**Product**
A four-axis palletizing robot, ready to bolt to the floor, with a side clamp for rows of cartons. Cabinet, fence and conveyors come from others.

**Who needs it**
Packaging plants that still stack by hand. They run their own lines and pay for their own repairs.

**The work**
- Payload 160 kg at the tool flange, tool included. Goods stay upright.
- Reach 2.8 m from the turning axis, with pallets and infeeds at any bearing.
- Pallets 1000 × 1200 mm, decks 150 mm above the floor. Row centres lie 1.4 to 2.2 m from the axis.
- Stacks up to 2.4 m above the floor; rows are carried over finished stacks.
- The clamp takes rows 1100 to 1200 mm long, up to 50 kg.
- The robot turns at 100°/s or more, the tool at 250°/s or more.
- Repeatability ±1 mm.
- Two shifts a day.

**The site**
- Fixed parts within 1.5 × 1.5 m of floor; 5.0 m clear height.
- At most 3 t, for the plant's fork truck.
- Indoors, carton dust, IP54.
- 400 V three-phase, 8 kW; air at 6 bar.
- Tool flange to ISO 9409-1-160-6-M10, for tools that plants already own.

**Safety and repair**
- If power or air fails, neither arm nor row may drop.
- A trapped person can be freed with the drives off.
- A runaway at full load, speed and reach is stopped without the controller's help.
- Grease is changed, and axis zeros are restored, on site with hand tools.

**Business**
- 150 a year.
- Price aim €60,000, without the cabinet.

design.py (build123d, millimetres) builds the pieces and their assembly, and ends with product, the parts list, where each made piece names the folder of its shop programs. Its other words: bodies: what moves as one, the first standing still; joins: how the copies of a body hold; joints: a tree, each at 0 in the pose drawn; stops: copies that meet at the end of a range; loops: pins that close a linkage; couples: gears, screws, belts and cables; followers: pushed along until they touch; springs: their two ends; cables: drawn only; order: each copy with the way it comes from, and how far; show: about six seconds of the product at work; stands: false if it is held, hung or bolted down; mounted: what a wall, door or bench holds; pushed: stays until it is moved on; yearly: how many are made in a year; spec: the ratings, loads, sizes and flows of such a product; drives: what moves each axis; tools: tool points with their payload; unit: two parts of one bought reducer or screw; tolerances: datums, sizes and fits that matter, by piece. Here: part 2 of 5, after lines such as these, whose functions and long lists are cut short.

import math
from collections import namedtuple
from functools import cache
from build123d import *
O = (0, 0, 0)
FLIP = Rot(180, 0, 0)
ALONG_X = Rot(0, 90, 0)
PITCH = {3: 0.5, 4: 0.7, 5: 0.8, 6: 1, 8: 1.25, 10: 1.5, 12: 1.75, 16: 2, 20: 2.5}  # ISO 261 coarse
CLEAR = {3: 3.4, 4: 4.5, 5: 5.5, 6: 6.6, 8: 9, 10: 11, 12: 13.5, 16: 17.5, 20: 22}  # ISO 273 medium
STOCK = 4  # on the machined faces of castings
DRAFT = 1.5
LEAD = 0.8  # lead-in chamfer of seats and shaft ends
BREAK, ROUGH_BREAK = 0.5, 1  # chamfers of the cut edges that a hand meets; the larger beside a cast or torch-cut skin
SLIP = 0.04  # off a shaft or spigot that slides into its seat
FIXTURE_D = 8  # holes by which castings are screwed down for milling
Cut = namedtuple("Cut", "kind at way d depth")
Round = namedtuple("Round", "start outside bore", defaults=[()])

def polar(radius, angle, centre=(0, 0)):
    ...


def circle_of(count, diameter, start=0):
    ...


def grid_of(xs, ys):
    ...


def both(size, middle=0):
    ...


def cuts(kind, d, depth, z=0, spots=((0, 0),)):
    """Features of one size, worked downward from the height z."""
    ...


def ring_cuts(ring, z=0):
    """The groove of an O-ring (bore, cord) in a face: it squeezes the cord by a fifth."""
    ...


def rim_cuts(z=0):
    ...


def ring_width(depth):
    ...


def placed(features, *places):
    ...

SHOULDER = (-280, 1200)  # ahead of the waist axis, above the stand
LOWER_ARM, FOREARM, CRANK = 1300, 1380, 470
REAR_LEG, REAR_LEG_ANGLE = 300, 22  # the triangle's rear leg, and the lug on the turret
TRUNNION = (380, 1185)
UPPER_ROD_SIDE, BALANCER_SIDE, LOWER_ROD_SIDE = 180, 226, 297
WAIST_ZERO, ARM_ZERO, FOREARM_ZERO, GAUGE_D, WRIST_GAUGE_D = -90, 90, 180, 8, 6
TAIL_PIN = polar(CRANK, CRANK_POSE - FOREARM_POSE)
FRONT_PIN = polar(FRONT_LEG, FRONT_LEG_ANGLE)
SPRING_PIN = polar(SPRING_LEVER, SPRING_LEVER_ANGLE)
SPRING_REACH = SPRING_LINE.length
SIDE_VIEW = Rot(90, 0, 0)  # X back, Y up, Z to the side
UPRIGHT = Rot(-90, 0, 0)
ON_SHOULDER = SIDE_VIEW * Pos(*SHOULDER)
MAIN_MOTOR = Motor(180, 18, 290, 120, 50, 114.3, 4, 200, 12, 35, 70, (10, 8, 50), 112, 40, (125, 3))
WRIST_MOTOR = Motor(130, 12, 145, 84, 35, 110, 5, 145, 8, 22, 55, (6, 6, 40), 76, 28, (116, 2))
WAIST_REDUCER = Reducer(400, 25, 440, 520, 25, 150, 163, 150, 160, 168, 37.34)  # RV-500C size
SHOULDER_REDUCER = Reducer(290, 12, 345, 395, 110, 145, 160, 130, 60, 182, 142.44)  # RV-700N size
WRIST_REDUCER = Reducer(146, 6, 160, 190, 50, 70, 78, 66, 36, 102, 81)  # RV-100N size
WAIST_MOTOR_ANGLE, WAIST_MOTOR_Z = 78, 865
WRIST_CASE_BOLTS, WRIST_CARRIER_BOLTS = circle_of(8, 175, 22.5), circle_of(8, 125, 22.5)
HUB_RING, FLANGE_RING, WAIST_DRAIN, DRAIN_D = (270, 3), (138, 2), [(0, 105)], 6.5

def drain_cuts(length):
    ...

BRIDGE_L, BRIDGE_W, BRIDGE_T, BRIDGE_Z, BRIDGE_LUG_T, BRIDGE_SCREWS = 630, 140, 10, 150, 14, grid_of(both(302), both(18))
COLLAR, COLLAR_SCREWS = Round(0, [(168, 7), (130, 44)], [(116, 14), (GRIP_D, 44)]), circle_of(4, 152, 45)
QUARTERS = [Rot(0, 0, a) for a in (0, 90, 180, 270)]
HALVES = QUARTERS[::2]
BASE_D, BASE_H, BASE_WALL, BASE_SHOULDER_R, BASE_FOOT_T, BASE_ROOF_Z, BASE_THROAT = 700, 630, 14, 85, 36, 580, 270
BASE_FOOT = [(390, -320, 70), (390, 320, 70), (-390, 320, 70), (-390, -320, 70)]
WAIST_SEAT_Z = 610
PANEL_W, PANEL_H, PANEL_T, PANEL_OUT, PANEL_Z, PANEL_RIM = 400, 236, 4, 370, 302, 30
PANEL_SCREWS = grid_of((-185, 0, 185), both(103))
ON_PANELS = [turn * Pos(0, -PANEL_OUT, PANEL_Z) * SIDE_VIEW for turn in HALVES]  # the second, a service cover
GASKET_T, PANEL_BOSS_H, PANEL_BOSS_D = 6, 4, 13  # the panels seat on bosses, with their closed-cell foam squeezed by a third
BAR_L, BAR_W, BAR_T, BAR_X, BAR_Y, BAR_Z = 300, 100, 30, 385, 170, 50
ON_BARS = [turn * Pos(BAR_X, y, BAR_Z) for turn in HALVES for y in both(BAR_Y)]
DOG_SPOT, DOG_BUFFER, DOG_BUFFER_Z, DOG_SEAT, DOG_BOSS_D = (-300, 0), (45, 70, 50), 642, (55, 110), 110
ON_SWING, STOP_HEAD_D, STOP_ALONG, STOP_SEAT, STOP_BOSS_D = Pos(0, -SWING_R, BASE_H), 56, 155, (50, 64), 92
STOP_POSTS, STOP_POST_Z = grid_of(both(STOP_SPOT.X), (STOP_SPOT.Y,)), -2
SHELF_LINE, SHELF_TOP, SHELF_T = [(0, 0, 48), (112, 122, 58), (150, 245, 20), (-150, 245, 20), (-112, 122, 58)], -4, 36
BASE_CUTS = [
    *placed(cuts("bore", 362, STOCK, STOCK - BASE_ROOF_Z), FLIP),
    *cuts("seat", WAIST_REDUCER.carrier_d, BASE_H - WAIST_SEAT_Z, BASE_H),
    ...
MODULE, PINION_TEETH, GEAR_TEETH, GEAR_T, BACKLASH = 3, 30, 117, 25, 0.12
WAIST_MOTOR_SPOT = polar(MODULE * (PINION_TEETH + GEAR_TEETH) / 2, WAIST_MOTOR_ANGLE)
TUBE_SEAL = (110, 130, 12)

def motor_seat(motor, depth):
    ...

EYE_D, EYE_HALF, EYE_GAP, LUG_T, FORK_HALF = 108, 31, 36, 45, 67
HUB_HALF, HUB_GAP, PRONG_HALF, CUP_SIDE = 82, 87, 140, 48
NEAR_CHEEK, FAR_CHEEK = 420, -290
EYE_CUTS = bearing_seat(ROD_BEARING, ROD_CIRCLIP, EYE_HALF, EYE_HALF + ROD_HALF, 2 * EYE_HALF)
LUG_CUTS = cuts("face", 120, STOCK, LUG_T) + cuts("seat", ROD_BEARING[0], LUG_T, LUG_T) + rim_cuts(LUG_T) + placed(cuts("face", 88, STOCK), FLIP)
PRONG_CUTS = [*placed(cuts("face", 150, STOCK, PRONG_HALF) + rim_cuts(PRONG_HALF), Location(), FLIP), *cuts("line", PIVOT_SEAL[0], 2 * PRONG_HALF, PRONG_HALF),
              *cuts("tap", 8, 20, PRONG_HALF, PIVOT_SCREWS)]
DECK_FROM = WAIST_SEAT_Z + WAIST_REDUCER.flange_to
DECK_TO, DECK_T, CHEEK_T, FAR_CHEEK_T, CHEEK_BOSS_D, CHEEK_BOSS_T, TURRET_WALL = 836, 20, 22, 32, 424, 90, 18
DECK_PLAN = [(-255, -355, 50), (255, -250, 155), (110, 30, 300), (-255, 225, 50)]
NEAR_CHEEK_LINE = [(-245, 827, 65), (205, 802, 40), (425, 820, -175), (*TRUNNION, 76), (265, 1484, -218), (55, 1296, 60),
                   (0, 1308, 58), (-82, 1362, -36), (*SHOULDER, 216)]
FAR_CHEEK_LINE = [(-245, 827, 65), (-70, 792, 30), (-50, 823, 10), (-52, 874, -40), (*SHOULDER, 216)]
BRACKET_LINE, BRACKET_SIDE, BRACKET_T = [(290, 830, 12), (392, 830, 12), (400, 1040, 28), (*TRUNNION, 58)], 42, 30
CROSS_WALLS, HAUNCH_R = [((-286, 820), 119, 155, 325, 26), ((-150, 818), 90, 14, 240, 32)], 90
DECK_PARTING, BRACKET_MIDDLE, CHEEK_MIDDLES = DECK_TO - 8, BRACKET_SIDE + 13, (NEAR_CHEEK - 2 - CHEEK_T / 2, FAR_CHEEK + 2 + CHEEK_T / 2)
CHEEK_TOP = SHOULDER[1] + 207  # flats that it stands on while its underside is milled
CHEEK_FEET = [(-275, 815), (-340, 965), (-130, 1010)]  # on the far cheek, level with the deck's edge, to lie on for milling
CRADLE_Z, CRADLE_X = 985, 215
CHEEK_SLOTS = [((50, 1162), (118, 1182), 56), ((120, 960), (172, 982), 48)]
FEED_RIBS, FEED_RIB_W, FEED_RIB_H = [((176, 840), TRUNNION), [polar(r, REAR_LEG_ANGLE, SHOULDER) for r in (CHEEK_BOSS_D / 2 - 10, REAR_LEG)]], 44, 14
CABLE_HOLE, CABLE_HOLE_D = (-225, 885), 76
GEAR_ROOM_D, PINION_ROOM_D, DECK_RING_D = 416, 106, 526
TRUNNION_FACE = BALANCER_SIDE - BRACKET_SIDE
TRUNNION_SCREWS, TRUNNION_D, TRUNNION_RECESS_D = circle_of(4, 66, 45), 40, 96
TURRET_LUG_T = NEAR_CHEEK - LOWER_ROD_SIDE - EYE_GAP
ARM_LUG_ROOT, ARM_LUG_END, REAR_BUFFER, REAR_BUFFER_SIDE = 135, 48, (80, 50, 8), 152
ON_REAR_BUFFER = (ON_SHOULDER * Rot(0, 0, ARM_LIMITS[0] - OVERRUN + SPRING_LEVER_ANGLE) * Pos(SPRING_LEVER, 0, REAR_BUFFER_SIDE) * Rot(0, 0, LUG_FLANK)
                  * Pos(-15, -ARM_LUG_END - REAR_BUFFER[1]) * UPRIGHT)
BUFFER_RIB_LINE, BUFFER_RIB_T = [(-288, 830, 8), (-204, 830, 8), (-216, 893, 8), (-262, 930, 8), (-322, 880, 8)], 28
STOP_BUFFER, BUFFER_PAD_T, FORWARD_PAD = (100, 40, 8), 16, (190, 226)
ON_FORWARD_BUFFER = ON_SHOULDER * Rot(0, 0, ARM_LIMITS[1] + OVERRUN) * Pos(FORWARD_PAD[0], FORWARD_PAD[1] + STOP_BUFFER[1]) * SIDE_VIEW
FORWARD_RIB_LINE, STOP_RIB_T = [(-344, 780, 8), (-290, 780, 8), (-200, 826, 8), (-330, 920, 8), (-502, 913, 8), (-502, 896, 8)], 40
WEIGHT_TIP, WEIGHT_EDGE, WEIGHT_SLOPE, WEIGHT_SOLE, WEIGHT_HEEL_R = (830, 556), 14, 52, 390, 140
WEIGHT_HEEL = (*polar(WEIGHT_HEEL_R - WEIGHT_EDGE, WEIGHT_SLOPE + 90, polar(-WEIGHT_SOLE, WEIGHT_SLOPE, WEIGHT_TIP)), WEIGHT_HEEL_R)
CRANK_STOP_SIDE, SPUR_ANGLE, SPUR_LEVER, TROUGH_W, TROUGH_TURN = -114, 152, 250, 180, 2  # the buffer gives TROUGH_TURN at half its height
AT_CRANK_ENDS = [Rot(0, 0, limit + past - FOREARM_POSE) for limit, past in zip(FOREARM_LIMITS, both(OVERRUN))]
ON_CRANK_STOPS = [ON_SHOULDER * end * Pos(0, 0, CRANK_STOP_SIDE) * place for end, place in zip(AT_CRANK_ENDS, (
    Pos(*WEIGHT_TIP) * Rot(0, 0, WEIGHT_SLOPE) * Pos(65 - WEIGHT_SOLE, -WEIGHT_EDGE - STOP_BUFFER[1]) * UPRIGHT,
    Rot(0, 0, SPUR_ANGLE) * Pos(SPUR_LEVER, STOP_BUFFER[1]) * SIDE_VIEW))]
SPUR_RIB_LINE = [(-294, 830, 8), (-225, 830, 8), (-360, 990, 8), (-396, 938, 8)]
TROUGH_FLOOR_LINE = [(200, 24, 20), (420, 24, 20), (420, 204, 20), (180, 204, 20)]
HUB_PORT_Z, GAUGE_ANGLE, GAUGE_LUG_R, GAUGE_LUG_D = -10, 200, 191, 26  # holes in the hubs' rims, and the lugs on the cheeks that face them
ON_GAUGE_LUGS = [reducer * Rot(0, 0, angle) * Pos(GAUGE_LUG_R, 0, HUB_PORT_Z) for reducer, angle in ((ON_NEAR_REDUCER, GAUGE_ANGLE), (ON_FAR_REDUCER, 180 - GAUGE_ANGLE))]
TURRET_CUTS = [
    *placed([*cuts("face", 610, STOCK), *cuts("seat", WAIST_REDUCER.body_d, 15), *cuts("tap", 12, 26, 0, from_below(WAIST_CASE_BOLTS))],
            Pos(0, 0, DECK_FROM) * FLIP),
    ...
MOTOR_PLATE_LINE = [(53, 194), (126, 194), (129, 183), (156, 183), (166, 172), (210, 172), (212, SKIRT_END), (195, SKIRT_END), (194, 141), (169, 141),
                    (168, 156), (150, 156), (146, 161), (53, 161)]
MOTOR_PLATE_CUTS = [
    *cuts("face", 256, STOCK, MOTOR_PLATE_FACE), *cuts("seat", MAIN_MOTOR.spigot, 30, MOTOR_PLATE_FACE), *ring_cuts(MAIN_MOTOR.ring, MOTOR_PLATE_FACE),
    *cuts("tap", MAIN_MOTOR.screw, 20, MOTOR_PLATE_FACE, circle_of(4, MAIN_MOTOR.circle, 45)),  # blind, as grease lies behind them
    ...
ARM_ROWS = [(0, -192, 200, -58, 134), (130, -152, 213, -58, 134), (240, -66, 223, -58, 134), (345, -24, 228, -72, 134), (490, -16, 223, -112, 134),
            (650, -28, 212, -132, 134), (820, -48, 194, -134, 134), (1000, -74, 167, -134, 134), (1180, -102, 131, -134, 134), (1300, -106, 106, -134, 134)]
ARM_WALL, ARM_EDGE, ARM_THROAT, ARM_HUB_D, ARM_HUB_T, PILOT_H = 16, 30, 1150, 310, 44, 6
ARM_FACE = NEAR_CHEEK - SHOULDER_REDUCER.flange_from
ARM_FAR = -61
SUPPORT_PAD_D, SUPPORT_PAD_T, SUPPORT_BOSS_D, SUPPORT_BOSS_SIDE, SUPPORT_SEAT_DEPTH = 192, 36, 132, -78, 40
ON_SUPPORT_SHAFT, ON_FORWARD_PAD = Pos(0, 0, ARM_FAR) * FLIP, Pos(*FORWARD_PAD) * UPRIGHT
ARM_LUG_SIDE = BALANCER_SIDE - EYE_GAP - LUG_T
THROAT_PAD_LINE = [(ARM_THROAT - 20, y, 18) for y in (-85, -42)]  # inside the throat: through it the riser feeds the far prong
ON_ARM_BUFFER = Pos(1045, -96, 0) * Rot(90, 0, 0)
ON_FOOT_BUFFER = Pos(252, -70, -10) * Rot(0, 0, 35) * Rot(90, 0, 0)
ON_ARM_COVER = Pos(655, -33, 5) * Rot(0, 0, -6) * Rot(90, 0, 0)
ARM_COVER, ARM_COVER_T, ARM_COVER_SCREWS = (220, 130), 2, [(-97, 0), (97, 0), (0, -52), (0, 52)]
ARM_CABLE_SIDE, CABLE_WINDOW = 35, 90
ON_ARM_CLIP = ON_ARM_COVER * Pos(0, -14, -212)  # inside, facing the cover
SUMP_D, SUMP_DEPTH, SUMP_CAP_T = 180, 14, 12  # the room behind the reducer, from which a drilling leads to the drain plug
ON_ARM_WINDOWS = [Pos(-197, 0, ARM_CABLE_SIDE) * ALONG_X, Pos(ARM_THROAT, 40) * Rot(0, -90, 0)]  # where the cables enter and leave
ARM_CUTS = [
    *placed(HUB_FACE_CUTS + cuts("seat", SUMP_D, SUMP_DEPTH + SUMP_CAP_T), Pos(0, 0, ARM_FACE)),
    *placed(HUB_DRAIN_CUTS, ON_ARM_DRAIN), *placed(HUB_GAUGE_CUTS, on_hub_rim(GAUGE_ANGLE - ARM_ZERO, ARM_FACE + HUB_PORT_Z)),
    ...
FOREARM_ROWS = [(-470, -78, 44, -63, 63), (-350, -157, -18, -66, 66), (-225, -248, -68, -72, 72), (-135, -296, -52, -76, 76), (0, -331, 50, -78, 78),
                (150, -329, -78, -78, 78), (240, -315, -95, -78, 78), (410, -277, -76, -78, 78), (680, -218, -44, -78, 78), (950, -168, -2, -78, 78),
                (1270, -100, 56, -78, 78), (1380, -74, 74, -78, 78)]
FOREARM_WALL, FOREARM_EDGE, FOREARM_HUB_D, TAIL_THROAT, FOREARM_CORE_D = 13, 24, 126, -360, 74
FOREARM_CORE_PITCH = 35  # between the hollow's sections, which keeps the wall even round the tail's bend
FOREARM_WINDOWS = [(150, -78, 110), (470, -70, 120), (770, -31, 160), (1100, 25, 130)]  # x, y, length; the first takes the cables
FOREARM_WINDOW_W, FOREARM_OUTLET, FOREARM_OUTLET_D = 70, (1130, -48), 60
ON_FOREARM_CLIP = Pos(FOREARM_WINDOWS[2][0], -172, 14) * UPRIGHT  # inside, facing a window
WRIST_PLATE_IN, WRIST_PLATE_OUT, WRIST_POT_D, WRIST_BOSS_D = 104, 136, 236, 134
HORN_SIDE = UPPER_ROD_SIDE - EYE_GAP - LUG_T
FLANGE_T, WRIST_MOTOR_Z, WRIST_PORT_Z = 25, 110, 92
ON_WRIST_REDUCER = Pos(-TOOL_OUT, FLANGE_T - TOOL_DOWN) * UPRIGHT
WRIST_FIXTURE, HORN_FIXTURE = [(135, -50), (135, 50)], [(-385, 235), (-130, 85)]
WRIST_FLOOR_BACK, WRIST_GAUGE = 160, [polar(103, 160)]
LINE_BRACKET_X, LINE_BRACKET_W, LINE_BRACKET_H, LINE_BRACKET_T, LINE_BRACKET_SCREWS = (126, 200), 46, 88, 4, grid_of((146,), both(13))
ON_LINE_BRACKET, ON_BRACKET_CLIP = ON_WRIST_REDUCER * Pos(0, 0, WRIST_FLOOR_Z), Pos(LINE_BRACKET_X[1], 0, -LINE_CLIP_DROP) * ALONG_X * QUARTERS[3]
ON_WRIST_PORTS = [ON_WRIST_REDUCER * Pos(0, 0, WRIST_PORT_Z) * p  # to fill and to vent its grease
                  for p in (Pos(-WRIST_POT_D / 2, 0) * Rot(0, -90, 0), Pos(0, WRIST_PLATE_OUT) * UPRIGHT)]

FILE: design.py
WRIST_CUTS = [
    *placed(cuts("drill", 6.5, 68) + cuts("tap", 8, 14), ON_WRIST_PORTS[0]), *placed(cuts("drill", 6.5, 86) + cuts("tap", 8, 14), ON_WRIST_PORTS[1]),
    *placed(PRONG_CUTS, FLIP), *placed(LUG_CUTS, Pos(*FRONT_PIN, HORN_SIDE)), *placed(cuts("tap", 6, 15, 0, LINE_BRACKET_SCREWS), ON_LINE_BRACKET * FLIP),
    *placed(cuts("ream", WRIST_GAUGE_D, WRIST_MOTOR_Z - 3 - WRIST_REDUCER.flange_to, WRIST_MOTOR_Z - 3, WRIST_GAUGE), ON_WRIST_REDUCER),
    *placed([*cuts("face", 136, STOCK), *cuts("face", 34, STOCK, 0, circle_of(4, WRIST_MOTOR.circle, 45)), *motor_seat(WRIST_MOTOR, 8)],
            ON_WRIST_REDUCER * Pos(0, 0, WRIST_MOTOR_Z)),
    *placed([*cuts("face", WRIST_POT_D + 6, STOCK), *cuts("seat", WRIST_REDUCER.body_d, 10), *cuts("tap", 8, 19, 0, WRIST_CASE_BOLTS)],
            ON_WRIST_REDUCER * Pos(0, 0, WRIST_REDUCER.flange_to) * FLIP),
    *placed(cuts("fixture", FIXTURE_D, 30, WRIST_MOTOR_Z - 8, WRIST_FIXTURE), ON_WRIST_REDUCER),
    *cuts("fixture", FIXTURE_D, WRIST_PLATE_OUT - WRIST_PLATE_IN, WRIST_PLATE_OUT, HORN_FIXTURE),
    *placed(rim_cuts(), Pos(*FRONT_PIN, HORN_SIDE) * FLIP),
    *placed(rim_cuts(WRIST_MOTOR_Z) + placed(rim_cuts(-WRIST_REDUCER.flange_to), FLIP), ON_WRIST_REDUCER),
]
# The tool face is ISO 9409-1-160-6-M10.
TOOL_SCREWS, TOOL_DOWEL, TOOL_RECESS = circle_of(6, 160, 30), [(80, 0)], 100
FLANGE_D, FLANGE_H, FLANGE_SUMP_D = 216, 92, 50
TOOL_FLANGE = Round(0, [(200, 8), (FLANGE_D, FLANGE_H)],
                    [(TOOL_RECESS, 8), (0, 14), (FLANGE_SUMP_D, FLANGE_T), (WRIST_REDUCER.carrier_d, FLANGE_T + 4), (196, FLANGE_H)])
ON_FLANGE_DRAIN = Pos(-FLANGE_D / 2, 0, 18.5) * Rot(0, -90, 0)
TOOL_FLANGE_CUTS = placed([*cuts("tap", 10, 18, 0, TOOL_SCREWS), *cuts("ream", 10, 12, 0, TOOL_DOWEL), *cuts("bore", 17.5, 11, 0, WRIST_CARRIER_BOLTS),
                           *cuts("drill", CLEAR[10], FLANGE_T - 11, -11, WRIST_CARRIER_BOLTS)], FLIP)
TOOL_FLANGE_BACK_CUTS = ring_cuts(FLANGE_RING, FLANGE_T) + cuts("ream", WRIST_GAUGE_D, 10, FLANGE_H, WRIST_GAUGE)
FLANGE_DRAIN_CUTS = placed(drain_cuts((FLANGE_D - FLANGE_SUMP_D) / 2), ON_FLANGE_DRAIN)

# ---- Spring balancer: X toward its eye, Z along the trunnions
DRUM_D, DRUM_BORE, DRUM_BACK, DRUM_FRONT, DRUM_END_T, DRUM_NOSE, DRUM_MOUTH = 278, 258, -222, 275, 20, 300, 242
DRUM_BOSS_D, DRUM_BOSS_HALF = 84, 150
ROD_BUSH, TRUNNION_BUSH, ROD_WIPER = (40, 50, 40), (TRUNNION_D, 50, 20), (40, 50, 7)  # ISO 4379, ISO 6195 B
DRUM_FLOAT = 2.5  # each way along the trunnions, so that the drum lines up with its eye
# The guide carries the rod in two bushes with grease between them.
DRUM_FLOOR, GUIDE_SEAT_D, GUIDE_SHOULDER_D, GUIDE_END = DRUM_FRONT - DRUM_END_T, 60, 90, 114
ROD_BUSH_XS = (GUIDE_END + 2, DRUM_NOSE - ROD_WIPER[2] - ROD_BUSH[2])
ROD_GUIDE = Round(GUIDE_END, [(84, DRUM_FLOOR), (GUIDE_SEAT_D + 0.06, DRUM_NOSE)],
                  [(ROD_BUSH[1], ROD_BUSH_XS[0] + ROD_BUSH[2]), (45, ROD_BUSH_XS[1]), (ROD_BUSH[1], DRUM_NOSE)])
COVER_SCREWS = circle_of(8, 260, 22.5)
DRUM_COVER = Round(-4, [(DRUM_MOUTH - SLIP, 0), (275, 14), (236, 34)], [(216, 24)])
DRUM_COVER_CUTS = cuts("drill", CLEAR[8], 14, 14, COVER_SCREWS)
ON_DRUM_BACK = Pos(DRUM_BACK, 0) * Rot(0, -90, 0)
DRUM_CUTS = [
    *placed([*cuts("face", DRUM_D + 8, STOCK), *cuts("seat", DRUM_MOUTH, 36), *cuts("tap", 8, 20, 0, COVER_SCREWS), *rim_cuts()], ON_DRUM_BACK),
    *placed(cuts("seat", GUIDE_SEAT_D, DRUM_NOSE - DRUM_FLOOR + STOCK + 1, DRUM_NOSE), ALONG_X), *placed(cuts("face", GUIDE_SHOULDER_D, STOCK, -DRUM_FLOOR), Rot(0, -90, 0)),
    *placed(cuts("seat", TRUNNION_BUSH[1], TRUNNION_BUSH[2], DRUM_BOSS_HALF) + cuts("bore", TRUNNION_D + 3, DRUM_FLOAT, DRUM_BOSS_HALF - TRUNNION_BUSH[2]),
            Location(), FLIP),
]
NIPPLE_WELL_D = 20  # takes a grease gun's coupler; the nipple lies flush in it, as the push rod sweeps over the inner pin
TRUNNION_PIN = Round(DRUM_BOSS_HALF - TRUNNION_BUSH[2] - TRUNNION_FACE, [(TRUNNION_D - SLIP, 0), (90, 10)], [(0, 0), (NIPPLE_WELL_D, 10)])
# Grease goes in through the pin's middle, and out along the bush.
TRUNNION_PIN_CUTS = cuts("sink", 8, 10, 10, TRUNNION_SCREWS) + cuts("tap", 6, 10) + placed(cuts("drill", 5, -TRUNNION_PIN.start - 12, -TRUNNION_PIN.start), FLIP)
SPRING_ROD_D, SPRING_ROD_PLAY, SPRING_ROD_L, EYE_NECK = 40, 0.06, 525, 85  # e7
SPRING_ROD_X = SPRING_REACH - EYE_NECK - SPRING_ROD_L
SPRING_ROD_CUTS = cuts("tap", 20, 45, SPRING_ROD_L) + placed(cuts("tap", 20, 50), FLIP)
# 44 N/mm together; 560 to 585 MPa with the arm level, 50 mm short of solid, and a range of 260 MPa in a palletizing cycle
OUTER_SPRING, MIDDLE_SPRING, INNER_SPRING = (18, 232, 5.5), (15, 180, 8), (12, 136, 11)  # wire, outside, active coils
SPRINGS = (OUTER_SPRING, MIDDLE_SPRING, INNER_SPRING)
# Each spring stands in a groove of its own at both ends: milled in the plate, cast in the drum's floor. A groove is (middle diameter, width).
SPRING_GROOVES, SPRING_SEAT_H = [(outside - wire, wire + 1) for wire, outside, _ in SPRINGS], 10
PISTON = Round(-18, [(234, 0), (OUTER_SPRING[1] - 2 * OUTER_SPRING[0] - 1, SPRING_SEAT_H)], [(CLEAR[20], 0), (SPRING_ROD_D + 0.05, SPRING_SEAT_H)])
SPRING_L, SPRING_FREE = round(DRUM_FLOOR - SPRING_ROD_X, 2), 490
SPRING_EYE_LINE = [(0, 0, 52), (10 - EYE_NECK, 15, 10), (10 - EYE_NECK, -15, 10)]
SPRING_EYE_CUTS = EYE_CUTS + placed(cuts("tap", 20, 28, EYE_NECK), Rot(0, -90, 0))

# ---- Clamp, about the tool face
HUB_T, DECK_PLATE_T, DECK_PLATE_X, CLAMP_W = 30, 15, (-285, 155), 400
# The hub stays on the robot. The clamp hangs from its rim by screws that go in from above, and comes off whole.
HUB_RIM_D, HUB_RIM_Z, HUB_SCREWS, HUB_DOWEL = 270, 11 - HUB_T, circle_of(8, 240, 22.5), [(120, 0)]
CLAMP_HUB = Round(-HUB_T - 5, [(80 - SLIP, -HUB_T), (HUB_RIM_D, HUB_RIM_Z), (196, 0), (TOOL_RECESS - SLIP, 6)], [(50, 6)])
HUB_GRIP = 19
CLAMP_HUB_CUTS = placed([*cuts("bore", 17.5, HUB_T - HUB_GRIP, HUB_T, TOOL_SCREWS), *cuts("drill", CLEAR[10], HUB_GRIP, HUB_GRIP, TOOL_SCREWS),
                         *cuts("ream", 10, HUB_T + 1, HUB_T, TOOL_DOWEL),
                         *cuts("ream", 10, HUB_T + HUB_RIM_Z + 1, HUB_T, HUB_DOWEL)], FLIP)
HUB_RIM_CUTS = cuts("sink", 8, HUB_T + HUB_RIM_Z, HUB_RIM_Z, HUB_SCREWS)
# A shallow tray, clamped between hub and deck, carries the spiral line level with the hub's rim. The line leaves downward, through a slot
# in the rim and a grommet in the deck
TRAY_T, TRAY_BORE, TRAY_STEP_R, TRAY_R, TRAY_H, TRAY_BEND = 1.5, 80.5, 138, 222, 32, 2.5
TRAY_FLOOR, DECK_TOP = TRAY_T + HUB_T + HUB_RIM_Z, -HUB_T - TRAY_T
TRAY_LINE = [(TRAY_BORE / 2, TRAY_T), (TRAY_STEP_R, TRAY_T), (TRAY_STEP_R, TRAY_FLOOR), (TRAY_R, TRAY_FLOOR), (TRAY_R, TRAY_H)]
LINE_OUTLET, LINE_OUTLET_D, HUB_SLOT = (-105, 0), 25, (48, 13)
ON_HUB_SLOT = Pos(LINE_OUTLET[0], -10) * QUARTERS[1]
TRAY_CUTS = cuts("drill", 11, TRAY_T, TRAY_T, HUB_SCREWS + HUB_DOWEL) + cuts("drill", LINE_OUTLET_D, TRAY_T, TRAY_T, [LINE_OUTLET])
BEAM_W, BEAM_H, BEAM_X, BEAM_PORT_D = 90, 45, (-695, 680), 10.2  # 45 series slotted profile, 10 mm slot
SLOT_W, SLOT_LIP, SLOT_ROOM, SLOT_DEPTH = 10, 5, 20, 13
BEAM_Y, BEAM_TOP = (CLAMP_W - BEAM_W) / 2, DECK_TOP - DECK_PLATE_T
BEAM_BOTTOM = BEAM_TOP - BEAM_H
OUTER_SLOT, INNER_SLOT = BEAM_Y + BEAM_H / 2, BEAM_Y - BEAM_H / 2
SLOTS = (*both(OUTER_SLOT), *both(INNER_SLOT))
ON_BEAM_ENDS = [Pos(BEAM_X[0], 0) * Rot(0, -90, 0), Pos(BEAM_X[1], 0) * ALONG_X]
BEAM_CUTS = placed(cuts("tap", 12, 28, 0, grid_of((0,), both(BEAM_H / 2))), *ON_BEAM_ENDS)
BEAM_SIDE_CUTS = placed(cuts("drill", 17, SLOT_LIP, BEAM_W / 2, grid_of((-300, -185, 140), (0,))), SIDE_VIEW)  # take the anchors of profile connectors
END_PLATE_T = 6
DECK_SCREWS = grid_of((-230, 120), SLOTS)
CYLINDER_X, CYLINDER_Z, CYLINDER_W, STROKE = -244, BEAM_TOP - 115, 75, 250  # ISO 15552, bore 63
CYLINDER_L, CYLINDER_BOSS, CYLINDER_SCREWS, ROD_OUT = 121 + STROKE, 45, grid_of(both(28.25), both(28.25)), 37 + STROKE
CYLINDER_PORTS, SWITCH_SPOTS = (18, CYLINDER_L - 18), (60, 60 + STROKE)
HANGER_W, HANGER_T, HANGER_UP, HANGER_DOWN, HANGER_SCREW_Y = 100, 20, BEAM_TOP - CYLINDER_Z, 40, 32
HANGER_XS = (CYLINDER_X - HANGER_T / 2, CYLINDER_X + CYLINDER_L + HANGER_T / 2)
HANGER_CUTS = [*cuts("bore", CYLINDER_BOSS + 0.5, HANGER_T, HANGER_T), *cuts("drill", CLEAR[8], HANGER_T, HANGER_T, CYLINDER_SCREWS),
               *placed(cuts("tap", 10, 24, HANGER_UP, grid_of(both(HANGER_SCREW_Y), (-HANGER_T / 2,))), UPRIGHT)]
# The rear hanger places the cylinder. The front one floats 4 mm each way in slots, for the standard's +2.8 / -0.8 on its length
FLOATING_SCREWS, HANGER_SCREWS = (grid_of((x,), both(HANGER_SCREW_Y)) for x in HANGER_XS)
HANGER_SLOT, HANGER_WASHER, DECK_CLIP = (CLEAR[10] + 8, CLEAR[10]), (10.5, 20, 2), (-225, -86)
DECK_PLATE_CUTS = [*cuts("seat", 80, DECK_PLATE_T, DECK_PLATE_T), *cuts("drill", CLEAR[8], DECK_PLATE_T, DECK_PLATE_T, DECK_SCREWS),
                   *cuts("tap", 6, DECK_PLATE_T + 2, DECK_PLATE_T, [DECK_CLIP]),
                   *cuts("tap", 8, DECK_PLATE_T + 3, DECK_PLATE_T, HUB_SCREWS), *cuts("ream", 10, DECK_PLATE_T + 1, DECK_PLATE_T, HUB_DOWEL),
                   *cuts("sink", 10, DECK_PLATE_T, DECK_PLATE_T, HANGER_SCREWS), *cuts("drill", LINE_OUTLET_D, DECK_PLATE_T, DECK_PLATE_T, [LINE_OUTLET])]
GUIDE_L, GUIDE_W, GUIDE_H, GUIDE_SCREWS = 460, 20, 17.5, grid_of(range(20, 460, 60), (0,))  # profile rail, size 20
BLOCK_L, BLOCK_W, BLOCK_H, BLOCK_SCREWS = 77.5, 44, 30, grid_of(both(18), both(16))
BLOCK_SPOTS = grid_of((76, 154), both(INNER_SLOT))
# A jaw stands about the outer edge of its head plate's upper face, X inward.
# It is screwed together: each grip bends its posts with 20 to 30 MPa, which plain 6061-T6 bears without end and a weld in it would not.
HEAD_L, HEAD_T, HEAD_Z, JAW_XS = 180, 15, BEAM_BOTTOM - BLOCK_H, (BEAM_X[0] - 10, BEAM_X[1] + 10)
ON_JAWS = [Pos(x, 0, HEAD_Z) * turn for x, turn in zip(JAW_XS, HALVES)]
POST_T, POST_W, POST_L, POST_YS = 40, 50, 645, (-170, 0, 170)
JAW_W, JAW_H, JAW_T, JAW_SCREWS, PAD_H, PAD_T = 540, 515, 6, grid_of(POST_YS, (150, 480)), 115, 12
FACING_IN = Plane.YZ.offset(POST_T).location
JAW_PLATE_CUTS = cuts("sink", 6, JAW_T, JAW_T, JAW_SCREWS)
BRACE_L, BRACE_H, BRACE_T, BRACE_TIP, BRACE_SCREWS = 125, 115, 20, 32, (40, 100)
BRACE_LINE = [(3, 0), (BRACE_L, 0), (BRACE_L, BRACE_TIP), (BRACE_TIP, BRACE_H), (0, BRACE_H), (0, 3)]
JAW_THREAD, POST_END_SCREWS = 22, grid_of((POST_T / 2,), both(12.5))
BRACE_CUTS = [*placed(cuts("tap", 10, JAW_THREAD, 0, grid_of(BRACE_SCREWS, (BRACE_T / 2,))), SIDE_VIEW),
              *placed(cuts("tap", 10, JAW_THREAD, 0, grid_of((BRACE_T / 2,), BRACE_SCREWS)), Rot(0, -90, 0))]
POST_CUTS = placed(cuts("tap", 6, 14, 0, [s for s in JAW_SCREWS if s[0] == 0]), FACING_IN) + cuts("tap", 10, JAW_THREAD, POST_L, POST_END_SCREWS)
ON_POST_BACK, POST_BACK_SCREWS = Pos(0, 0, POST_L) * Rot(0, -90, 0), [(-drop, 0) for drop in BRACE_SCREWS]
BRACED_POST_CUTS = POST_CUTS + placed(cuts("drill", CLEAR[10], POST_T, 0, POST_BACK_SCREWS), ON_POST_BACK)
COUPLER_D, COUPLER_L, ROD_THREAD, LOCK_NUT_H = 45, 71, 32, 8  # a self-aligning coupler keeps the beams' flexing off the piston rod
ROD_LUG, ROD_LUG_X = (30, 60, 45), CYLINDER_X - ROD_OUT - 2 * LOCK_NUT_H - COUPLER_L - JAW_XS[0]
ROD_LUG_SCREWS = grid_of((-ROD_LUG[0] / 2,), both(19))
ROD_LUG_CUTS = placed(cuts("fine tap", 16, ROD_LUG[0] + 4), Pos(0, 0, CYLINDER_Z - HEAD_Z + HEAD_T) * ALONG_X) + cuts("tap", 10, JAW_THREAD, 0, ROD_LUG_SCREWS)
SADDLE_L, SADDLE_CHEEK, SADDLE_PLAY, SADDLE_X, SADDLE_SCREWS = 100, 10, 0.5, 98, grid_of(both(35), (-BEAM_H / 2,))
SADDLE_CUTS = cuts("drill", CLEAR[8], BLOCK_H, BLOCK_H, SADDLE_SCREWS)
ON_SADDLES = [Pos(SADDLE_X, 0) * turn * Pos(0, BEAM_Y) for turn in HALVES]
HEAD_SCREWS = [(x, y + v) for y in POST_YS for x, v in POST_END_SCREWS] + grid_of([POST_T + x for x in BRACE_SCREWS], POST_YS[::2])
HEAD_LUG_SCREWS = [(ROD_LUG_X + x, y) for x, y in ROD_LUG_SCREWS]
SLIDING_HEAD_CUTS = (placed(cuts("drill", CLEAR[5], HEAD_T, HEAD_T, BLOCK_SCREWS), *[Pos(*s) for s in BLOCK_SPOTS])
                     + cuts("sink", 10, HEAD_T, HEAD_T, HEAD_SCREWS + HEAD_LUG_SCREWS))
FIXED_HEAD_CUTS = placed(cuts("drill", CLEAR[8], HEAD_T, HEAD_T, SADDLE_SCREWS), *ON_SADDLES) + cuts("sink", 10, HEAD_T, HEAD_T, HEAD_SCREWS)
VALVE_X, VALVE_BOX, VALVE_PLATE_T, HOOD_T, HOOD_LIP, HOOD_BEND = -428, (210, 150, 94), 6, 1.5, 22, 2
VALVE_PLATE_SCREWS, HOOD_SCREWS, VALVE_SCREWS = grid_of(both(85), both(INNER_SLOT)), grid_of(both(70), both(89)), [(-20, -14), (20, 14)]
VALVE_H, VALVE_PORTS = 35, [(40, -27, 20), (-40, -27, 9), (-40, -27, 25)]  # the mouths of the supply's elbow and of the two outlets'
VALVE_PLATE_CUTS = cuts("tap", 5, VALVE_PLATE_T + 2, VALVE_PLATE_T, HOOD_SCREWS + VALVE_SCREWS)


# ======== Sketches and features that many pieces share
def outline(circles, inset=0):
    """A face bounded by arcs of the given circles and the tangents between them."""
    circles = [(Vector(x, y), r - inset) for x, y, r in circles]
    runs = []
    for (a, ra), (b, rb) in zip(circles, circles[1:] + circles[:1]):
        way = (b - a).normalized().rotate(Axis.Z, math.degrees(math.asin((ra - rb) / (b - a).length)))
        out = Vector(way.Y, -way.X)
        runs.append((a + out * ra, b + out * rb, way))
    with BuildSketch() as sketch:
        with BuildLine():
            for (start, end, way), following in zip(runs, runs[1:] + runs[:1]):
                Line(start, end)
                TangentArc(end, following[0], tangent=way)
        make_face()
    face = sketch.face()
    return face if face.normal_at().Z > 0 else -face


def slab(circles, z0, z1, edge=0, inset=0):
    """A cast plate with rounded edges."""
    with BuildPart() as plate:
        extrude(Pos(0, 0, min(z0, z1)) * outline(circles, inset), abs(z1 - z0))
        if edge:
            fillet(plate.edges().group_by(Axis.Z)[0] + plate.edges().group_by(Axis.Z)[-1], edge)
    return plate.part


def drafted(circles, parting, *heights, edge=0, draft=2):
    """A cast plate that narrows from its parting to each height."""
    with BuildPart() as plate:
        for z in heights:
            extrude(Pos(0, 0, parting) * outline(circles), z - parting, taper=draft)
        if edge:
            fillet([e for e in plate.edges() if any(abs(e.center().Z - z) < 0.01 for z in heights)], edge)
    return plate.part


def rod(d, z0, z1, spot=(0, 0)):
    return Pos(*spot, min(z0, z1)) * Solid.make_cylinder(d / 2, abs(z1 - z0))


def block(xs, ys, zs):
    return Pos(min(xs), min(ys), min(zs)) * Solid.make_box(*(abs(b - a) for a, b in (xs, ys, zs)))


def spun(points, rounds=()):
    """A solid of revolution about Z from (radius, z) corners; rounds are (corner's number, radius)."""
    with BuildPart() as solid:
        with BuildSketch(Plane.XZ) as profile:
            Polygon(*points, align=None)
            for k, radius in rounds:
                fillet(profile.vertices().sort_by_distance((*points[k], 0))[0], radius)
        revolve(axis=Axis.Z)
    return solid.part


def boss(d, z0, z1, spot=(0, 0), parting=0):
    """A cast boss, d across at the end that lies further from the parting."""
    reach = max(abs(z0 - parting), abs(z1 - parting))
    heights = [z0, parting, z1] if z0 < parting < z1 else [z0, z1]
    side = [(d / 2 + (reach - abs(z - parting)) * math.tan(math.radians(DRAFT)), z) for z in heights]
    return Pos(*spot) * spun([(0, z0), *side, (0, z1)])


def stepped(start, steps, sign):
    """The corners (radius, z) along the outside (sign 1) or the bore (-1) of a turned piece, with its edges chamfered."""
    corners = []
    for k, (d, end) in enumerate(steps):
        drops = [sign * (d - steps[n][0]) / 2 if 0 <= n < len(steps) else 2 * LEAD for n in (k - 1, k + 1)]
        first, last = (LEAD if d and drop > LEAD else 0 for drop in drops)
        corners += [(d / 2 - sign * first, start), (d / 2, start + first), (d / 2, end - last), (d / 2 - sign * last, end)]
        start = end
    return list(dict.fromkeys(corners))


def round_lines(sizes):
    outside, bore = stepped(sizes.start, sizes.outside, 1), stepped(sizes.start, sizes.bore, -1)
    if bore and bore[-1][1] < outside[-1][1]:
        bore[-2:] = [(sizes.bore[-1][0] / 2, sizes.bore[-1][1]), (0, sizes.bore[-1][1])]
    return outside, bore


def half_section(sizes):
    outside, bore = round_lines(sizes)
    bore = bore or [(0, sizes.start)]
    with BuildSketch(Plane.XZ) as profile:
        Polygon(*outside, *([] if bore[-1][0] else [(0, outside[-1][1])]), *bore[::-1], align=None)
    return profile.sketch


def pitch_of(feature):
    return 1.5 if feature.kind == "fine tap" else PITCH[feature.d]


def tap_drill(feature):
    return round(feature.d - pitch_of(feature), 1)


@cache
def cutter(kind, d, depth):
    r, point = d / 2, 0.6  # a drill's point is 0.6 of its radius long
    if kind == "face":
        return rod(d, 0, depth + 1)
    if kind == "ring":
        return spun([(r, -depth), (r + ring_width(depth), -depth), (r + ring_width(depth), 0.2), (r, 0.2)])
    if kind == "mouth":
        return spun([(0, 0.2), (r + depth + 0.2, 0.2), (r - 0.2, -depth - 0.2), (0, -depth - 0.2)])
    if kind == "groove":
        return rod(d, -depth, 0)
    if kind in ("seat", "line"):
        floor = [(r, -depth), (0, -depth)] if kind == "seat" else [(r, LEAD - depth), (r + LEAD + 0.2, -depth - 0.2), (0, -depth - 0.2)]
        return spun([(0, 0.2), (r + LEAD + 0.2, 0.2), (r, -LEAD), *floor])
    if kind in ("tap", "fine tap"):
        thread = Cut(kind, O, O, d, depth)
        core, floor = tap_drill(thread) / 2, -depth - 2 * pitch_of(thread)
        return spun([(0, 1), (r, 1), (r, -depth), (core, -depth), (core, floor), (0, floor - point * core)])
    if kind == "sink":  # for ISO 10642 heads
        return spun([(0, 0), (1.13 * d, 0), (CLEAR[d] / 2, CLEAR[d] / 2 - 1.13 * d), (CLEAR[d] / 2, -depth - 1), (0, -depth - 1)])
    if kind == "cone":  # the same, in the mouth of a thread
        return spun([(0, 0), (1.13 * d, 0), (0, -1.13 * d)])
    if kind == "bore":
        return rod(d, -depth, 0.2)
    return spun([(0, 1), (r, 1), (r, -depth - 1), (0, -depth - 1 - point * r)])


def machine(features):
    """Cuts faces, then seats, then holes in the piece that is being built."""
    for kinds in (("face",), ("bore",), ("seat", "line"), ("groove", "ring", "drill", "fixture", "ream", "sink", "tap", "fine tap"), ("cone", "mouth")):
        tools = [Plane(f.at, z_dir=-f.way).location * cutter(f.kind, f.d, f.depth) for f in features if f.kind in kinds]
        if tools:
            add(tools, mode=Mode.SUBTRACT)


def link_section(x, y0, y1, z0, z1, edge):
    """A rounded box section across X, with draft both ways from the parting at z = 0."""
    lean = math.tan(math.radians(DRAFT))
    with BuildSketch(Plane.YZ.offset(x)) as section:
        Polygon((y1, 0), (y1 - lean * z1, z1), (y0 + lean * z1, z1), (y0, 0), (y0 - lean * z0, z0), (y1 + lean * z0, z0), align=None)
        fillet([v for v in section.vertices() if abs(v.Y) > 1], min(edge, 0.35 * (y1 - y0)))
    return section.sketch.face()


def row_at(rows, x):
    """The sizes at x, on curves that pass through the rows and never overshoot them."""
    rates = [[(v - u) / (b[0] - a[0]) for u, v in zip(a, b)] for a, b in zip(rows, rows[1:])]
    slopes = [rates[0], *([2 * p * q / (p + q) if p * q > 0 else 0 for p, q in zip(a, b)] for a, b in zip(rates, rates[1:])), rates[-1]]
    k = max(n for n in range(len(rates)) if rows[n][0] <= x or n == 0)
    h = rows[k + 1][0] - rows[k][0]
    t = (x - rows[k][0]) / h
    return [(1 + 2 * t) * (1 - t) ** 2 * a + t * (1 - t) ** 2 * h * p + t * t * (3 - 2 * t) * b + t * t * (t - 1) * h * q
            for a, b, p, q in zip(rows[k], rows[k + 1], slopes[k], slopes[k + 1])]


def round_end(row, way, edge):
    """Rows that close a link as a barrel about its pivot."""
    x, y0, y1, z0, z1 = row
    radius, middle, rows = (y1 - y0) / 2, (y0 + y1) / 2, []
    for angle in (18, 34, 48, 60, 71, 81):
        along, half = polar(radius, 90 - angle)
        drop = edge * (angle / 90) ** 6
        rows.append((x + way * along, middle - half, middle + half, z0 + drop, z1 - drop))
    return rows[::way]


def link_sections(rows, edge, wall=0, span=(None, None), pitch=70):
    """The sections of a link's skin, or with a wall those of its hollow; an end that span names is cut square."""
    x0, x1 = (row[0] if x is None else x for x, row in zip(span, (rows[0], rows[-1])))
    count, even = round((x1 - x0) / pitch), []
    for k in range(count + 1):
        here, ahead = (row_at(rows, x0 + (x1 - x0) * k / count + step) for step in (0, 1))
        even.append((here[0], *(here[i] + wall * math.hypot(1, ahead[i] - here[i]) * (1 if i % 2 else -1) for i in range(1, 5))))
    start = round_end(even[0], -1, edge - wall) if span[0] is None else []
    end = round_end(even[-1], 1, edge - wall) if span[1] is None else []
    return [link_section(*row, edge - wall) for row in start + even + end]


def window(length, width, z0, z1):
    return slab([((width - length) / 2, 0, width / 2), ((length - width) / 2, 0, width / 2)], z0, z1)


def gear_face(teeth):
    """Involute teeth of 20 degrees, the first on +X."""
    pitch, pressure = MODULE * teeth / 2, math.radians(20)
    base, tip, root = pitch * math.cos(pressure), pitch + MODULE, pitch - 1.25 * MODULE

    def half_angle(radius):
        roll = math.acos(min(base / radius, 1))
        return math.degrees((math.pi * MODULE / 2 - BACKLASH) / (2 * pitch) + math.tan(pressure) - pressure - math.tan(roll) + roll)

    edges = []
    for k in range(teeth):
        rising, falling = ([polar(r, 360 * k / teeth + way * half_angle(r)) for r in (root, pitch, tip)] for way in (-1, 1))
        edges += [Edge.make_three_point_arc(*rising), Edge.make_line(rising[-1], falling[-1]), Edge.make_three_point_arc(*falling[::-1]),
                  Edge.make_line(falling[0], polar(root, 360 * (k + 1) / teeth - half_angle(root)))]
    return Face(Wire(edges))


def turned(sizes, features=()):
    with BuildPart() as piece:
        revolve(half_section(sizes).faces(), Axis.Z)
        machine(features)
    return piece.part


def rim_of(piece, feature):
    """The outline of the flat face that lies round a feature."""
    level = [face.outer_wire() for face in piece.faces().filter_by(Axis(O, feature.way)) if abs((face.center() - feature.at).dot(feature.way)) < 0.01]
    return max((wire for wire in level if Face(wire).is_inside(feature.at, 0.01)), key=lambda wire: wire.length)

def rim_cutter(piece, feature):
    """The chamfer round a boss, or round bosses that run into one another."""
    size, arcs = feature.depth, rim_of(piece, feature).edges().filter_by(GeomType.CIRCLE)
    bosses = [(Plane(centre, z_dir=-feature.way).location, r) for centre, r in {arc.arc_center: arc.radius for arc in arcs}.items()]
    with BuildPart() as ring:
        add([place * rod(2 * r + 0.6, -size - 0.2, 0.2) for place, r in bosses])
        add([place * spun([(0, -size - 1), (r + 1, -size - 1), (r - size - 1, 1), (0, 1)]) for place, r in bosses], mode=Mode.SUBTRACT)
    return ring.part


def end_faces(piece, axis=Axis.Z):
    """The two sides of a plate, or the two ends of a tube."""
    level = piece.faces().filter_by(axis).sort_by(axis)
    return [level[0], level[-1]]


def outlines(plate):
    return [edge for face in end_faces(plate) for edge in face.outer_wire().edges()]


def edges_broken(plate, size=BREAK):
    with BuildPart() as piece:
        add(plate)
        chamfer(outlines(piece), size)
    return piece.part


def finished(skin, cores, features):
    """A casting: its skin, less what the cores keep open, machined."""
    with BuildPart() as piece:
        add(skin)
        for core in cores:
            add(core, mode=Mode.SUBTRACT)
        machine(features)
        rims = [rim_cutter(piece, f) for f in features if f.kind == "rim"]
        if rims:
            add(rims, mode=Mode.SUBTRACT)
    return piece.part


# ======== Castings
def base_skin():
    top = BASE_D / 2 - BASE_H * math.tan(math.radians(1))
    with BuildPart() as base:
        add(drafted(BASE_FOOT, -STOCK, BASE_FOOT_T, edge=6))
        add(spun([(0, 0), (BASE_D / 2, 0), (top, BASE_H), (0, BASE_H)], [(2, BASE_SHOULDER_R)]))
        fillet([e for e in base.edges().filter_by(GeomType.CIRCLE) if e.radius > top and abs(e.arc_center.Z - BASE_FOOT_T) < 0.1], 14)
        with BuildPart() as boxes:
            with BuildSketch(Plane.XZ), Locations((0, PANEL_Z)):
                RectangleRounded(PANEL_W + 16, PANEL_H + 16, 16)
            extrude(amount=PANEL_OUT, both=True)
            fillet(boxes.edges().group_by(Axis.Y)[0] + boxes.edges().group_by(Axis.Y)[-1], 4)
        pad = drafted([(x, y, 12) for x, y in ((-20, -32), (50, -32), (50, 32), (-20, 32))], BASE_FOOT_T - BAR_Z - 2, STOCK)
        add([place * pad for place in ON_BARS])
        add([place * rod(PANEL_BOSS_D, -1, PANEL_BOSS_H, spot) for place in ON_PANELS for spot in PANEL_SCREWS])
        add(ON_SWING * drafted(SHELF_LINE, SHELF_TOP - SHELF_T / 2, SHELF_TOP, SHELF_TOP - SHELF_T, edge=6))
        add([ON_SWING * boss(68, SHELF_TOP - 1, STOCK, parting=-SHELF_T),
             *[ON_SWING * boss(STOP_BOSS_D, STOP_POST_Z - STOP_SEAT[1], STOP_POST_Z + STOCK, spot, SHELF_TOP - SHELF_T / 2) for spot in STOP_POSTS]])
    return base.part


def base_cores():
    low = BASE_D / 2 - BASE_WALL
    top, roof = low - BASE_H * math.tan(math.radians(1)), BASE_ROOF_Z - STOCK
    with BuildPart() as core:
        add(spun([(0, -60), (low, -60), (low, 0), (top, BASE_H - 20), (250, BASE_H - 20), (215, roof), (BASE_THROAT / 2, roof),
                  (BASE_THROAT / 2, WAIST_SEAT_Z + STOCK), (195, WAIST_SEAT_Z + STOCK), (193, BASE_H + 50), (0, BASE_H + 50)], [(3, BASE_SHOULDER_R - BASE_WALL)]))
        with BuildSketch(Plane.XZ), Locations((0, PANEL_Z)):
            RectangleRounded(PANEL_W - 2 * PANEL_RIM, PANEL_H - 2 * PANEL_RIM, 14)
        extrude(amount=PANEL_OUT + 10, both=True)
        with BuildSketch(Plane.XZ), Locations((0, PANEL_Z)):
            RectangleRounded(PANEL_W + 16 - 2 * BASE_WALL, PANEL_H + 16 - 2 * BASE_WALL, 8)
        extrude(amount=PANEL_OUT - 20, both=True)
        lug = slab([(*spot, 18) for spot in BRIDGE_SCREWS[:1:-1]] + [(low + 20, y, 18) for y in both(30)], BRIDGE_Z, BRIDGE_Z + BRIDGE_LUG_T, 3)
        add([turn * lug for turn in HALVES], mode=Mode.SUBTRACT)
    return [core.part]


def make_base():
    with BuildPart() as base:
        add(finished(base_skin(), base_cores(), BASE_CUTS))
        split(bisect_by=Plane.XY, keep=Keep.TOP)
    return base.part


def inset(circles, by):
    return [(x, y, r - by) for x, y, r in circles]


def cross_wall(foot, lean, sill, height, thickness):
    """A U-shaped wall from cheek to cheek, in side view."""
    middle, span = (NEAR_CHEEK + FAR_CHEEK) / 2, NEAR_CHEEK - FAR_CHEEK
    with BuildPart() as wall:
        with BuildSketch(Plane.XZ):
            with Locations((height / 2, middle)):
                Rectangle(height, span - CHEEK_T)
            with Locations((sill + height, middle)):
                RectangleRounded(2 * height, span - 2 * (CHEEK_BOSS_T - 3), HAUNCH_R, mode=Mode.SUBTRACT)
        extrude(amount=thickness / 2, both=True)
        faces = wall.edges().group_by(Axis.Y)
        fillet([e for e in faces[0] + faces[-1] if e.center().X > 1 and abs(e.center().Z - middle) < span / 2 - CHEEK_BOSS_T + 4], 6)
    return Pos(*foot) * Rot(0, 0, lean) * wall.part


def buffer_pad():
    r = STOP_BUFFER[0] / 2 + 3
    return spun([(0, -3 * BUFFER_PAD_T), (STOP_RIB_T / 2 - 5, -3 * BUFFER_PAD_T), (r + 1, -BUFFER_PAD_T), (r, 0), (0, 0)])


def turret_casting():
    """Its bosses and ribs narrow from the middle of their cheek, and the deck from its top."""
    roof, near = DECK_TO - DECK_T, CHEEK_MIDDLES[0]
    with BuildPart() as cradle:  # the wall under the balancer
        add(drafted(inset(DECK_PLAN, 2), roof, CRADLE_Z, draft=1))
        add(drafted(inset(DECK_PLAN, TURRET_WALL), CRADLE_Z, roof, draft=1), mode=Mode.SUBTRACT)
        add(block((CRADLE_X, 500), (-500, -BRACKET_SIDE - 10), (roof, CRADLE_Z)), mode=Mode.INTERSECT)
    with BuildPart() as floor:  # of the counterweight's trough
        add(drafted(TROUGH_FLOOR_LINE, roof + 5, DECK_FROM + 6))
        add(slab(DECK_PLAN, DECK_FROM, DECK_TO, inset=TURRET_WALL / 2), mode=Mode.INTERSECT)
    with BuildPart() as cheeks:  # in side view
        add(slab(NEAR_CHEEK_LINE, NEAR_CHEEK - 2, NEAR_CHEEK - 2 - CHEEK_T, 8))
        add(slab(FAR_CHEEK_LINE, FAR_CHEEK + 2, FAR_CHEEK + 2 + FAR_CHEEK_T, 8))
        add([boss(36, -sum(DECK_PLAN[2][1:]), FAR_CHEEK + 10, spot) for spot in CHEEK_FEET])
        add([cross_wall(*wall) for wall in CROSS_WALLS])
        add([drafted(line, side, *both(STOP_RIB_T / 2, side), edge=4) for line, side in ((FORWARD_RIB_LINE, 0), (SPUR_RIB_LINE, CRANK_STOP_SIDE))])
        add(drafted(BUFFER_RIB_LINE, REAR_BUFFER_SIDE, *both(BUFFER_RIB_T / 2, REAR_BUFFER_SIDE), edge=4))
        for face, out, middle in zip((NEAR_CHEEK, FAR_CHEEK), (1, -1), CHEEK_MIDDLES):
            add(boss(CHEEK_BOSS_D - 12, *sorted((face + out * STOCK, face - out * CHEEK_BOSS_T)), SHOULDER, middle))
            rib = [(SHOULDER[0] - 5, z, 10) for z in (roof + 11, SHOULDER[1] - 140)]  # under the boss
            add(drafted(rib, middle, face - out * (CHEEK_BOSS_T - 10), draft=DRAFT))
            add(rod(SHOULDER_REDUCER.body_d - 2 * STOCK, face + out * 10, face - out * 40, SHOULDER), mode=Mode.SUBTRACT)
            add(boss(SHOULDER_REDUCER.body_d + 5, *sorted((face - out * 30, face - out * 100)), SHOULDER), mode=Mode.SUBTRACT)
        lug = polar(REAR_LEG, REAR_LEG_ANGLE, SHOULDER)
        add([boss(90, NEAR_CHEEK - TURRET_LUG_T + 2, NEAR_CHEEK + STOCK, lug, near), rod(72, NEAR_CHEEK, NEAR_CHEEK - TURRET_LUG_T - STOCK, lug)])
        add(boss(116, BALANCER_SIDE + TRUNNION_FACE - BRACKET_T, near, TRUNNION, near))
        add([drafted([(*end, FEED_RIB_W / 2) for end in rib], near, near - CHEEK_T / 2 - FEED_RIB_H, edge=4) for rib in FEED_RIBS])
        add(drafted(BRACKET_LINE, BRACKET_MIDDLE, BRACKET_SIDE - STOCK, BRACKET_SIDE + BRACKET_T, edge=8))
        for a, b, width in CHEEK_SLOTS:
            add(drafted([(*a, width / 2), (*b, width / 2)], NEAR_CHEEK, NEAR_CHEEK - 40), mode=Mode.SUBTRACT)
        add([rod(CABLE_HOLE_D, *both(CHEEK_T, middle), CABLE_HOLE) for middle in CHEEK_MIDDLES], mode=Mode.SUBTRACT)
        add([rod(32, 0, NEAR_CHEEK + 10, spot) for spot in (lug, TRUNNION)], mode=Mode.SUBTRACT)
    with BuildPart() as turret:
        add(drafted(DECK_PLAN, DECK_PARTING, DECK_FROM + STOCK, DECK_TO, edge=6, draft=1))
        add(drafted(inset(DECK_PLAN, TURRET_WALL), DECK_FROM - 20, roof, edge=6, draft=DRAFT), mode=Mode.SUBTRACT)
        add([boss(d, DECK_FROM - STOCK, roof + 5, spot, DECK_TO) for d, spot in ((DECK_RING_D, (0, 0)), (146, WAIST_MOTOR_SPOT))])
        with BuildSketch(Plane.XY.offset(roof + 5)), Locations(WAIST_MOTOR_SPOT):
            Circle(MAIN_MOTOR.frame / 2 - 4)
            with PolarLocations(MAIN_MOTOR.circle / 2, 4, 45):
                Circle(19)
        extrude(amount=WAIST_MOTOR_Z + STOCK - roof - 5)
        fillet(turret.edges(Select.NEW), 5)
        add([cradle.part, floor.part, boss(DOG_BOSS_D, DECK_FROM - STOCK, DECK_FROM + DOG_SEAT[1] + 16, DOG_SPOT, DECK_PARTING),
             boss(COLLAR.outside[0][0], roof + 5, DECK_TO + STOCK)])
        add(SIDE_VIEW * cheeks.part)
        add([place * boss(GAUGE_LUG_D, -14, 34, parting=34) for place in ON_GAUGE_LUGS])
        add(ON_REAR_BUFFER * spun([(0, -34), (BUFFER_RIB_T / 2 - 2, -34), (REAR_BUFFER[0] / 2 + 2, -10), (REAR_BUFFER[0] / 2, 0), (0, 0)]))
        add([place * buffer_pad() for place in (ON_FORWARD_BUFFER, ON_CRANK_STOPS[1])])
        trough = drafted(inset([WEIGHT_HEEL, (*WEIGHT_TIP, WEIGHT_EDGE)], -5), CRANK_STOP_SIDE, *both(TROUGH_W / 2, CRANK_STOP_SIDE), edge=6, draft=1)
        well = spun([(0, 0), (STOP_BUFFER[0] / 2 + 8, 0), (STOP_BUFFER[0] / 2 + 24, STOP_BUFFER[1]), (0, STOP_BUFFER[1])], [(1, 5)])
        add([ON_SHOULDER * AT_CRANK_ENDS[0] * Rot(0, 0, -TROUGH_TURN) * trough, ON_CRANK_STOPS[0] * well], mode=Mode.SUBTRACT)
        split(bisect_by=Plane.XY.offset(CHEEK_TOP), keep=Keep.BOTTOM)
        gear_room = spun([(0, DECK_FROM - 10), (GEAR_ROOM_D / 2 + 1, DECK_FROM - 10), (GEAR_ROOM_D / 2, roof - 20), (GEAR_ROOM_D / 2 - 32, roof), (0, roof)])
        add([gear_room, rod(WAIST_REDUCER.body_d - 2 * STOCK, DECK_FROM - 10, DECK_FROM + 15 - STOCK),
             rod(TUBE_SEAL[0] + 8, DECK_FROM, DECK_TO + 10), rod(PINION_ROOM_D, DECK_FROM + 12, WAIST_MOTOR_Z + 10, WAIST_MOTOR_SPOT)], mode=Mode.SUBTRACT)
    return turret.part


def dog_core():
    return boss(DOG_SEAT[0] - 3 * STOCK, DECK_FROM - 10, DECK_FROM + DOG_SEAT[1] - STOCK, DOG_SPOT, DECK_FROM - 10)


def make_turret():
    return finished(turret_casting(), [dog_core()], TURRET_CUTS)


def motor_plate_skin():
    return spun(MOTOR_PLATE_LINE, [(2, 3), (3, 8), (4, 6), (5, 7)])


def make_motor_plate():
    return finished(motor_plate_skin(), [], MOTOR_PLATE_CUTS)


def lower_arm_skin():
    with BuildPart() as arm:
        loft(link_sections(ARM_ROWS, ARM_EDGE))
        add(boss(ARM_HUB_D, 100, ARM_FACE + PILOT_H + STOCK))
        add(boss(SUPPORT_PAD_D, ARM_FAR - STOCK, -40))
        add(ON_FORWARD_PAD * spun([(0, -42), (STOP_BUFFER[0] / 2 + 6, -42), (STOP_BUFFER[0] / 2 + 2, 0), (0, 0)]))
        add(boss(128, -PRONG_HALF - STOCK, PRONG_HALF + STOCK, (LOWER_ARM, 0)))
        add(slab([(0, 0, ARM_LUG_ROOT), (*SPRING_PIN, ARM_LUG_END)], ARM_LUG_SIDE + 2, ARM_LUG_SIDE + LUG_T - 2, 6))
        add(rod(72, ARM_LUG_SIDE - STOCK, ARM_LUG_SIDE + LUG_T + STOCK, SPRING_PIN))
        add(ON_ARM_BUFFER * spun([(0, -48), (80, -48), (58, 0), (0, 0)]))
        add(ON_FOOT_BUFFER * spun([(0, -20), (34, -20), (28, 0), (0, 0)]))
        add(ON_ARM_COVER * window(ARM_COVER[0] + 8, ARM_COVER[1] + 8, -12, 0))
    return arm.part


def clip_pad():
    return spun([(0, -22), (16, -22), (12, 0), (0, 0)])


def lower_arm_cores():
    with BuildPart() as room:
        loft(link_sections(ARM_ROWS, ARM_EDGE, ARM_WALL, (None, ARM_THROAT - ARM_WALL)))
        add(rod(ARM_HUB_D - 2 * ARM_WALL, 80, ARM_FACE - ARM_HUB_T))
        add(ON_ARM_COVER * window(ARM_COVER[0] - 12, ARM_COVER[1] - 12, -45, -ARM_WALL))  # leaves the cover's frame no thicker than the wall
        add(drafted(THROAT_PAD_LINE, 0, *ARM_ROWS[-1][3:], draft=-1), mode=Mode.SUBTRACT)
        add([ON_ARM_CLIP * clip_pad(), ON_FORWARD_PAD * spun([(0, -40), (STOP_BUFFER[0] / 2, -40), (STOP_BUFFER[0] + 20, 0), (0, 0)]),
             ON_SUPPORT_SHAFT * spun([(0, -SUPPORT_PAD_T), (SUPPORT_PAD_D / 2, -SUPPORT_PAD_T), (SUPPORT_PAD_D / 2 + 60, 0), (0, 0)])], mode=Mode.SUBTRACT)
    with BuildPart() as gap:  # between the prongs, which are thicker round their bosses
        add(slab([(x, y, 10) for x, y in ((ARM_THROAT + 10, -170), (1460, -170), (1460, 190), (ARM_THROAT + 10, 190))], -HUB_GAP - 10, HUB_GAP + 10, 9))
        add([rod(128, side * HUB_GAP, side * PRONG_HALF, (LOWER_ARM, 0)) for side in (1, -1)], mode=Mode.SUBTRACT)
    return [room.part, gap.part, boss(SUMP_D - 12, ARM_FACE - 60, ARM_FACE + 60), boss(276, ARM_FACE + STOCK, ARM_FACE + 40),
            boss(72, ARM_FAR - 40, 0), boss(58, -PRONG_HALF - 40, PRONG_HALF + 40, (LOWER_ARM, 0)), rod(32, ARM_LUG_SIDE - 10, ARM_LUG_SIDE + 55, SPRING_PIN),
            ON_ARM_COVER * window(ARM_COVER[0] - 52, ARM_COVER[1] - 52, -45, 40),
            *[place * rod(CABLE_WINDOW, -50, 45) for place in ON_ARM_WINDOWS]]


def make_lower_arm():
    return finished(lower_arm_skin(), lower_arm_cores(), ARM_CUTS)


def forearm_skin():
    with BuildPart() as forearm:
        loft(link_sections(FOREARM_ROWS, FOREARM_EDGE))
        add(boss(FOREARM_HUB_D + 20, *both(HUB_HALF + STOCK)))
        add(boss(FOREARM_HUB_D, *both(HUB_HALF + STOCK), (FOREARM, 0)))
        add(boss(92, -FORK_HALF - STOCK, FORK_HALF + STOCK, TAIL_PIN))
    return forearm.part


def forearm_cores():
    with BuildPart() as room:
        loft(link_sections(FOREARM_ROWS, FOREARM_EDGE, FOREARM_WALL, (TAIL_THROAT + FOREARM_WALL, FOREARM - 60), FOREARM_CORE_PITCH))
        add([rod(FOREARM_HUB_D, -HUB_HALF, HUB_HALF), ON_FOREARM_CLIP * clip_pad()], mode=Mode.SUBTRACT)
    gap = slab([(x, y, 10) for x, y in ((-570, -190), (TAIL_THROAT - 10, -190), (TAIL_THROAT - 10, 90), (-570, 90))], -EYE_GAP, EYE_GAP, 8)
    return [room.part, gap, *[boss(FOREARM_CORE_D, -HUB_HALF - 40, HUB_HALF + 40, (x, 0)) for x in (0, FOREARM)],
            boss(36, -FORK_HALF - 40, FORK_HALF + 40, TAIL_PIN), boss(FOREARM_OUTLET_D, -120, -40, FOREARM_OUTLET),
            *[Pos(x, y) * UPRIGHT * window(length, FOREARM_WINDOW_W, -55, 70) for x, y, length in FOREARM_WINDOWS]]
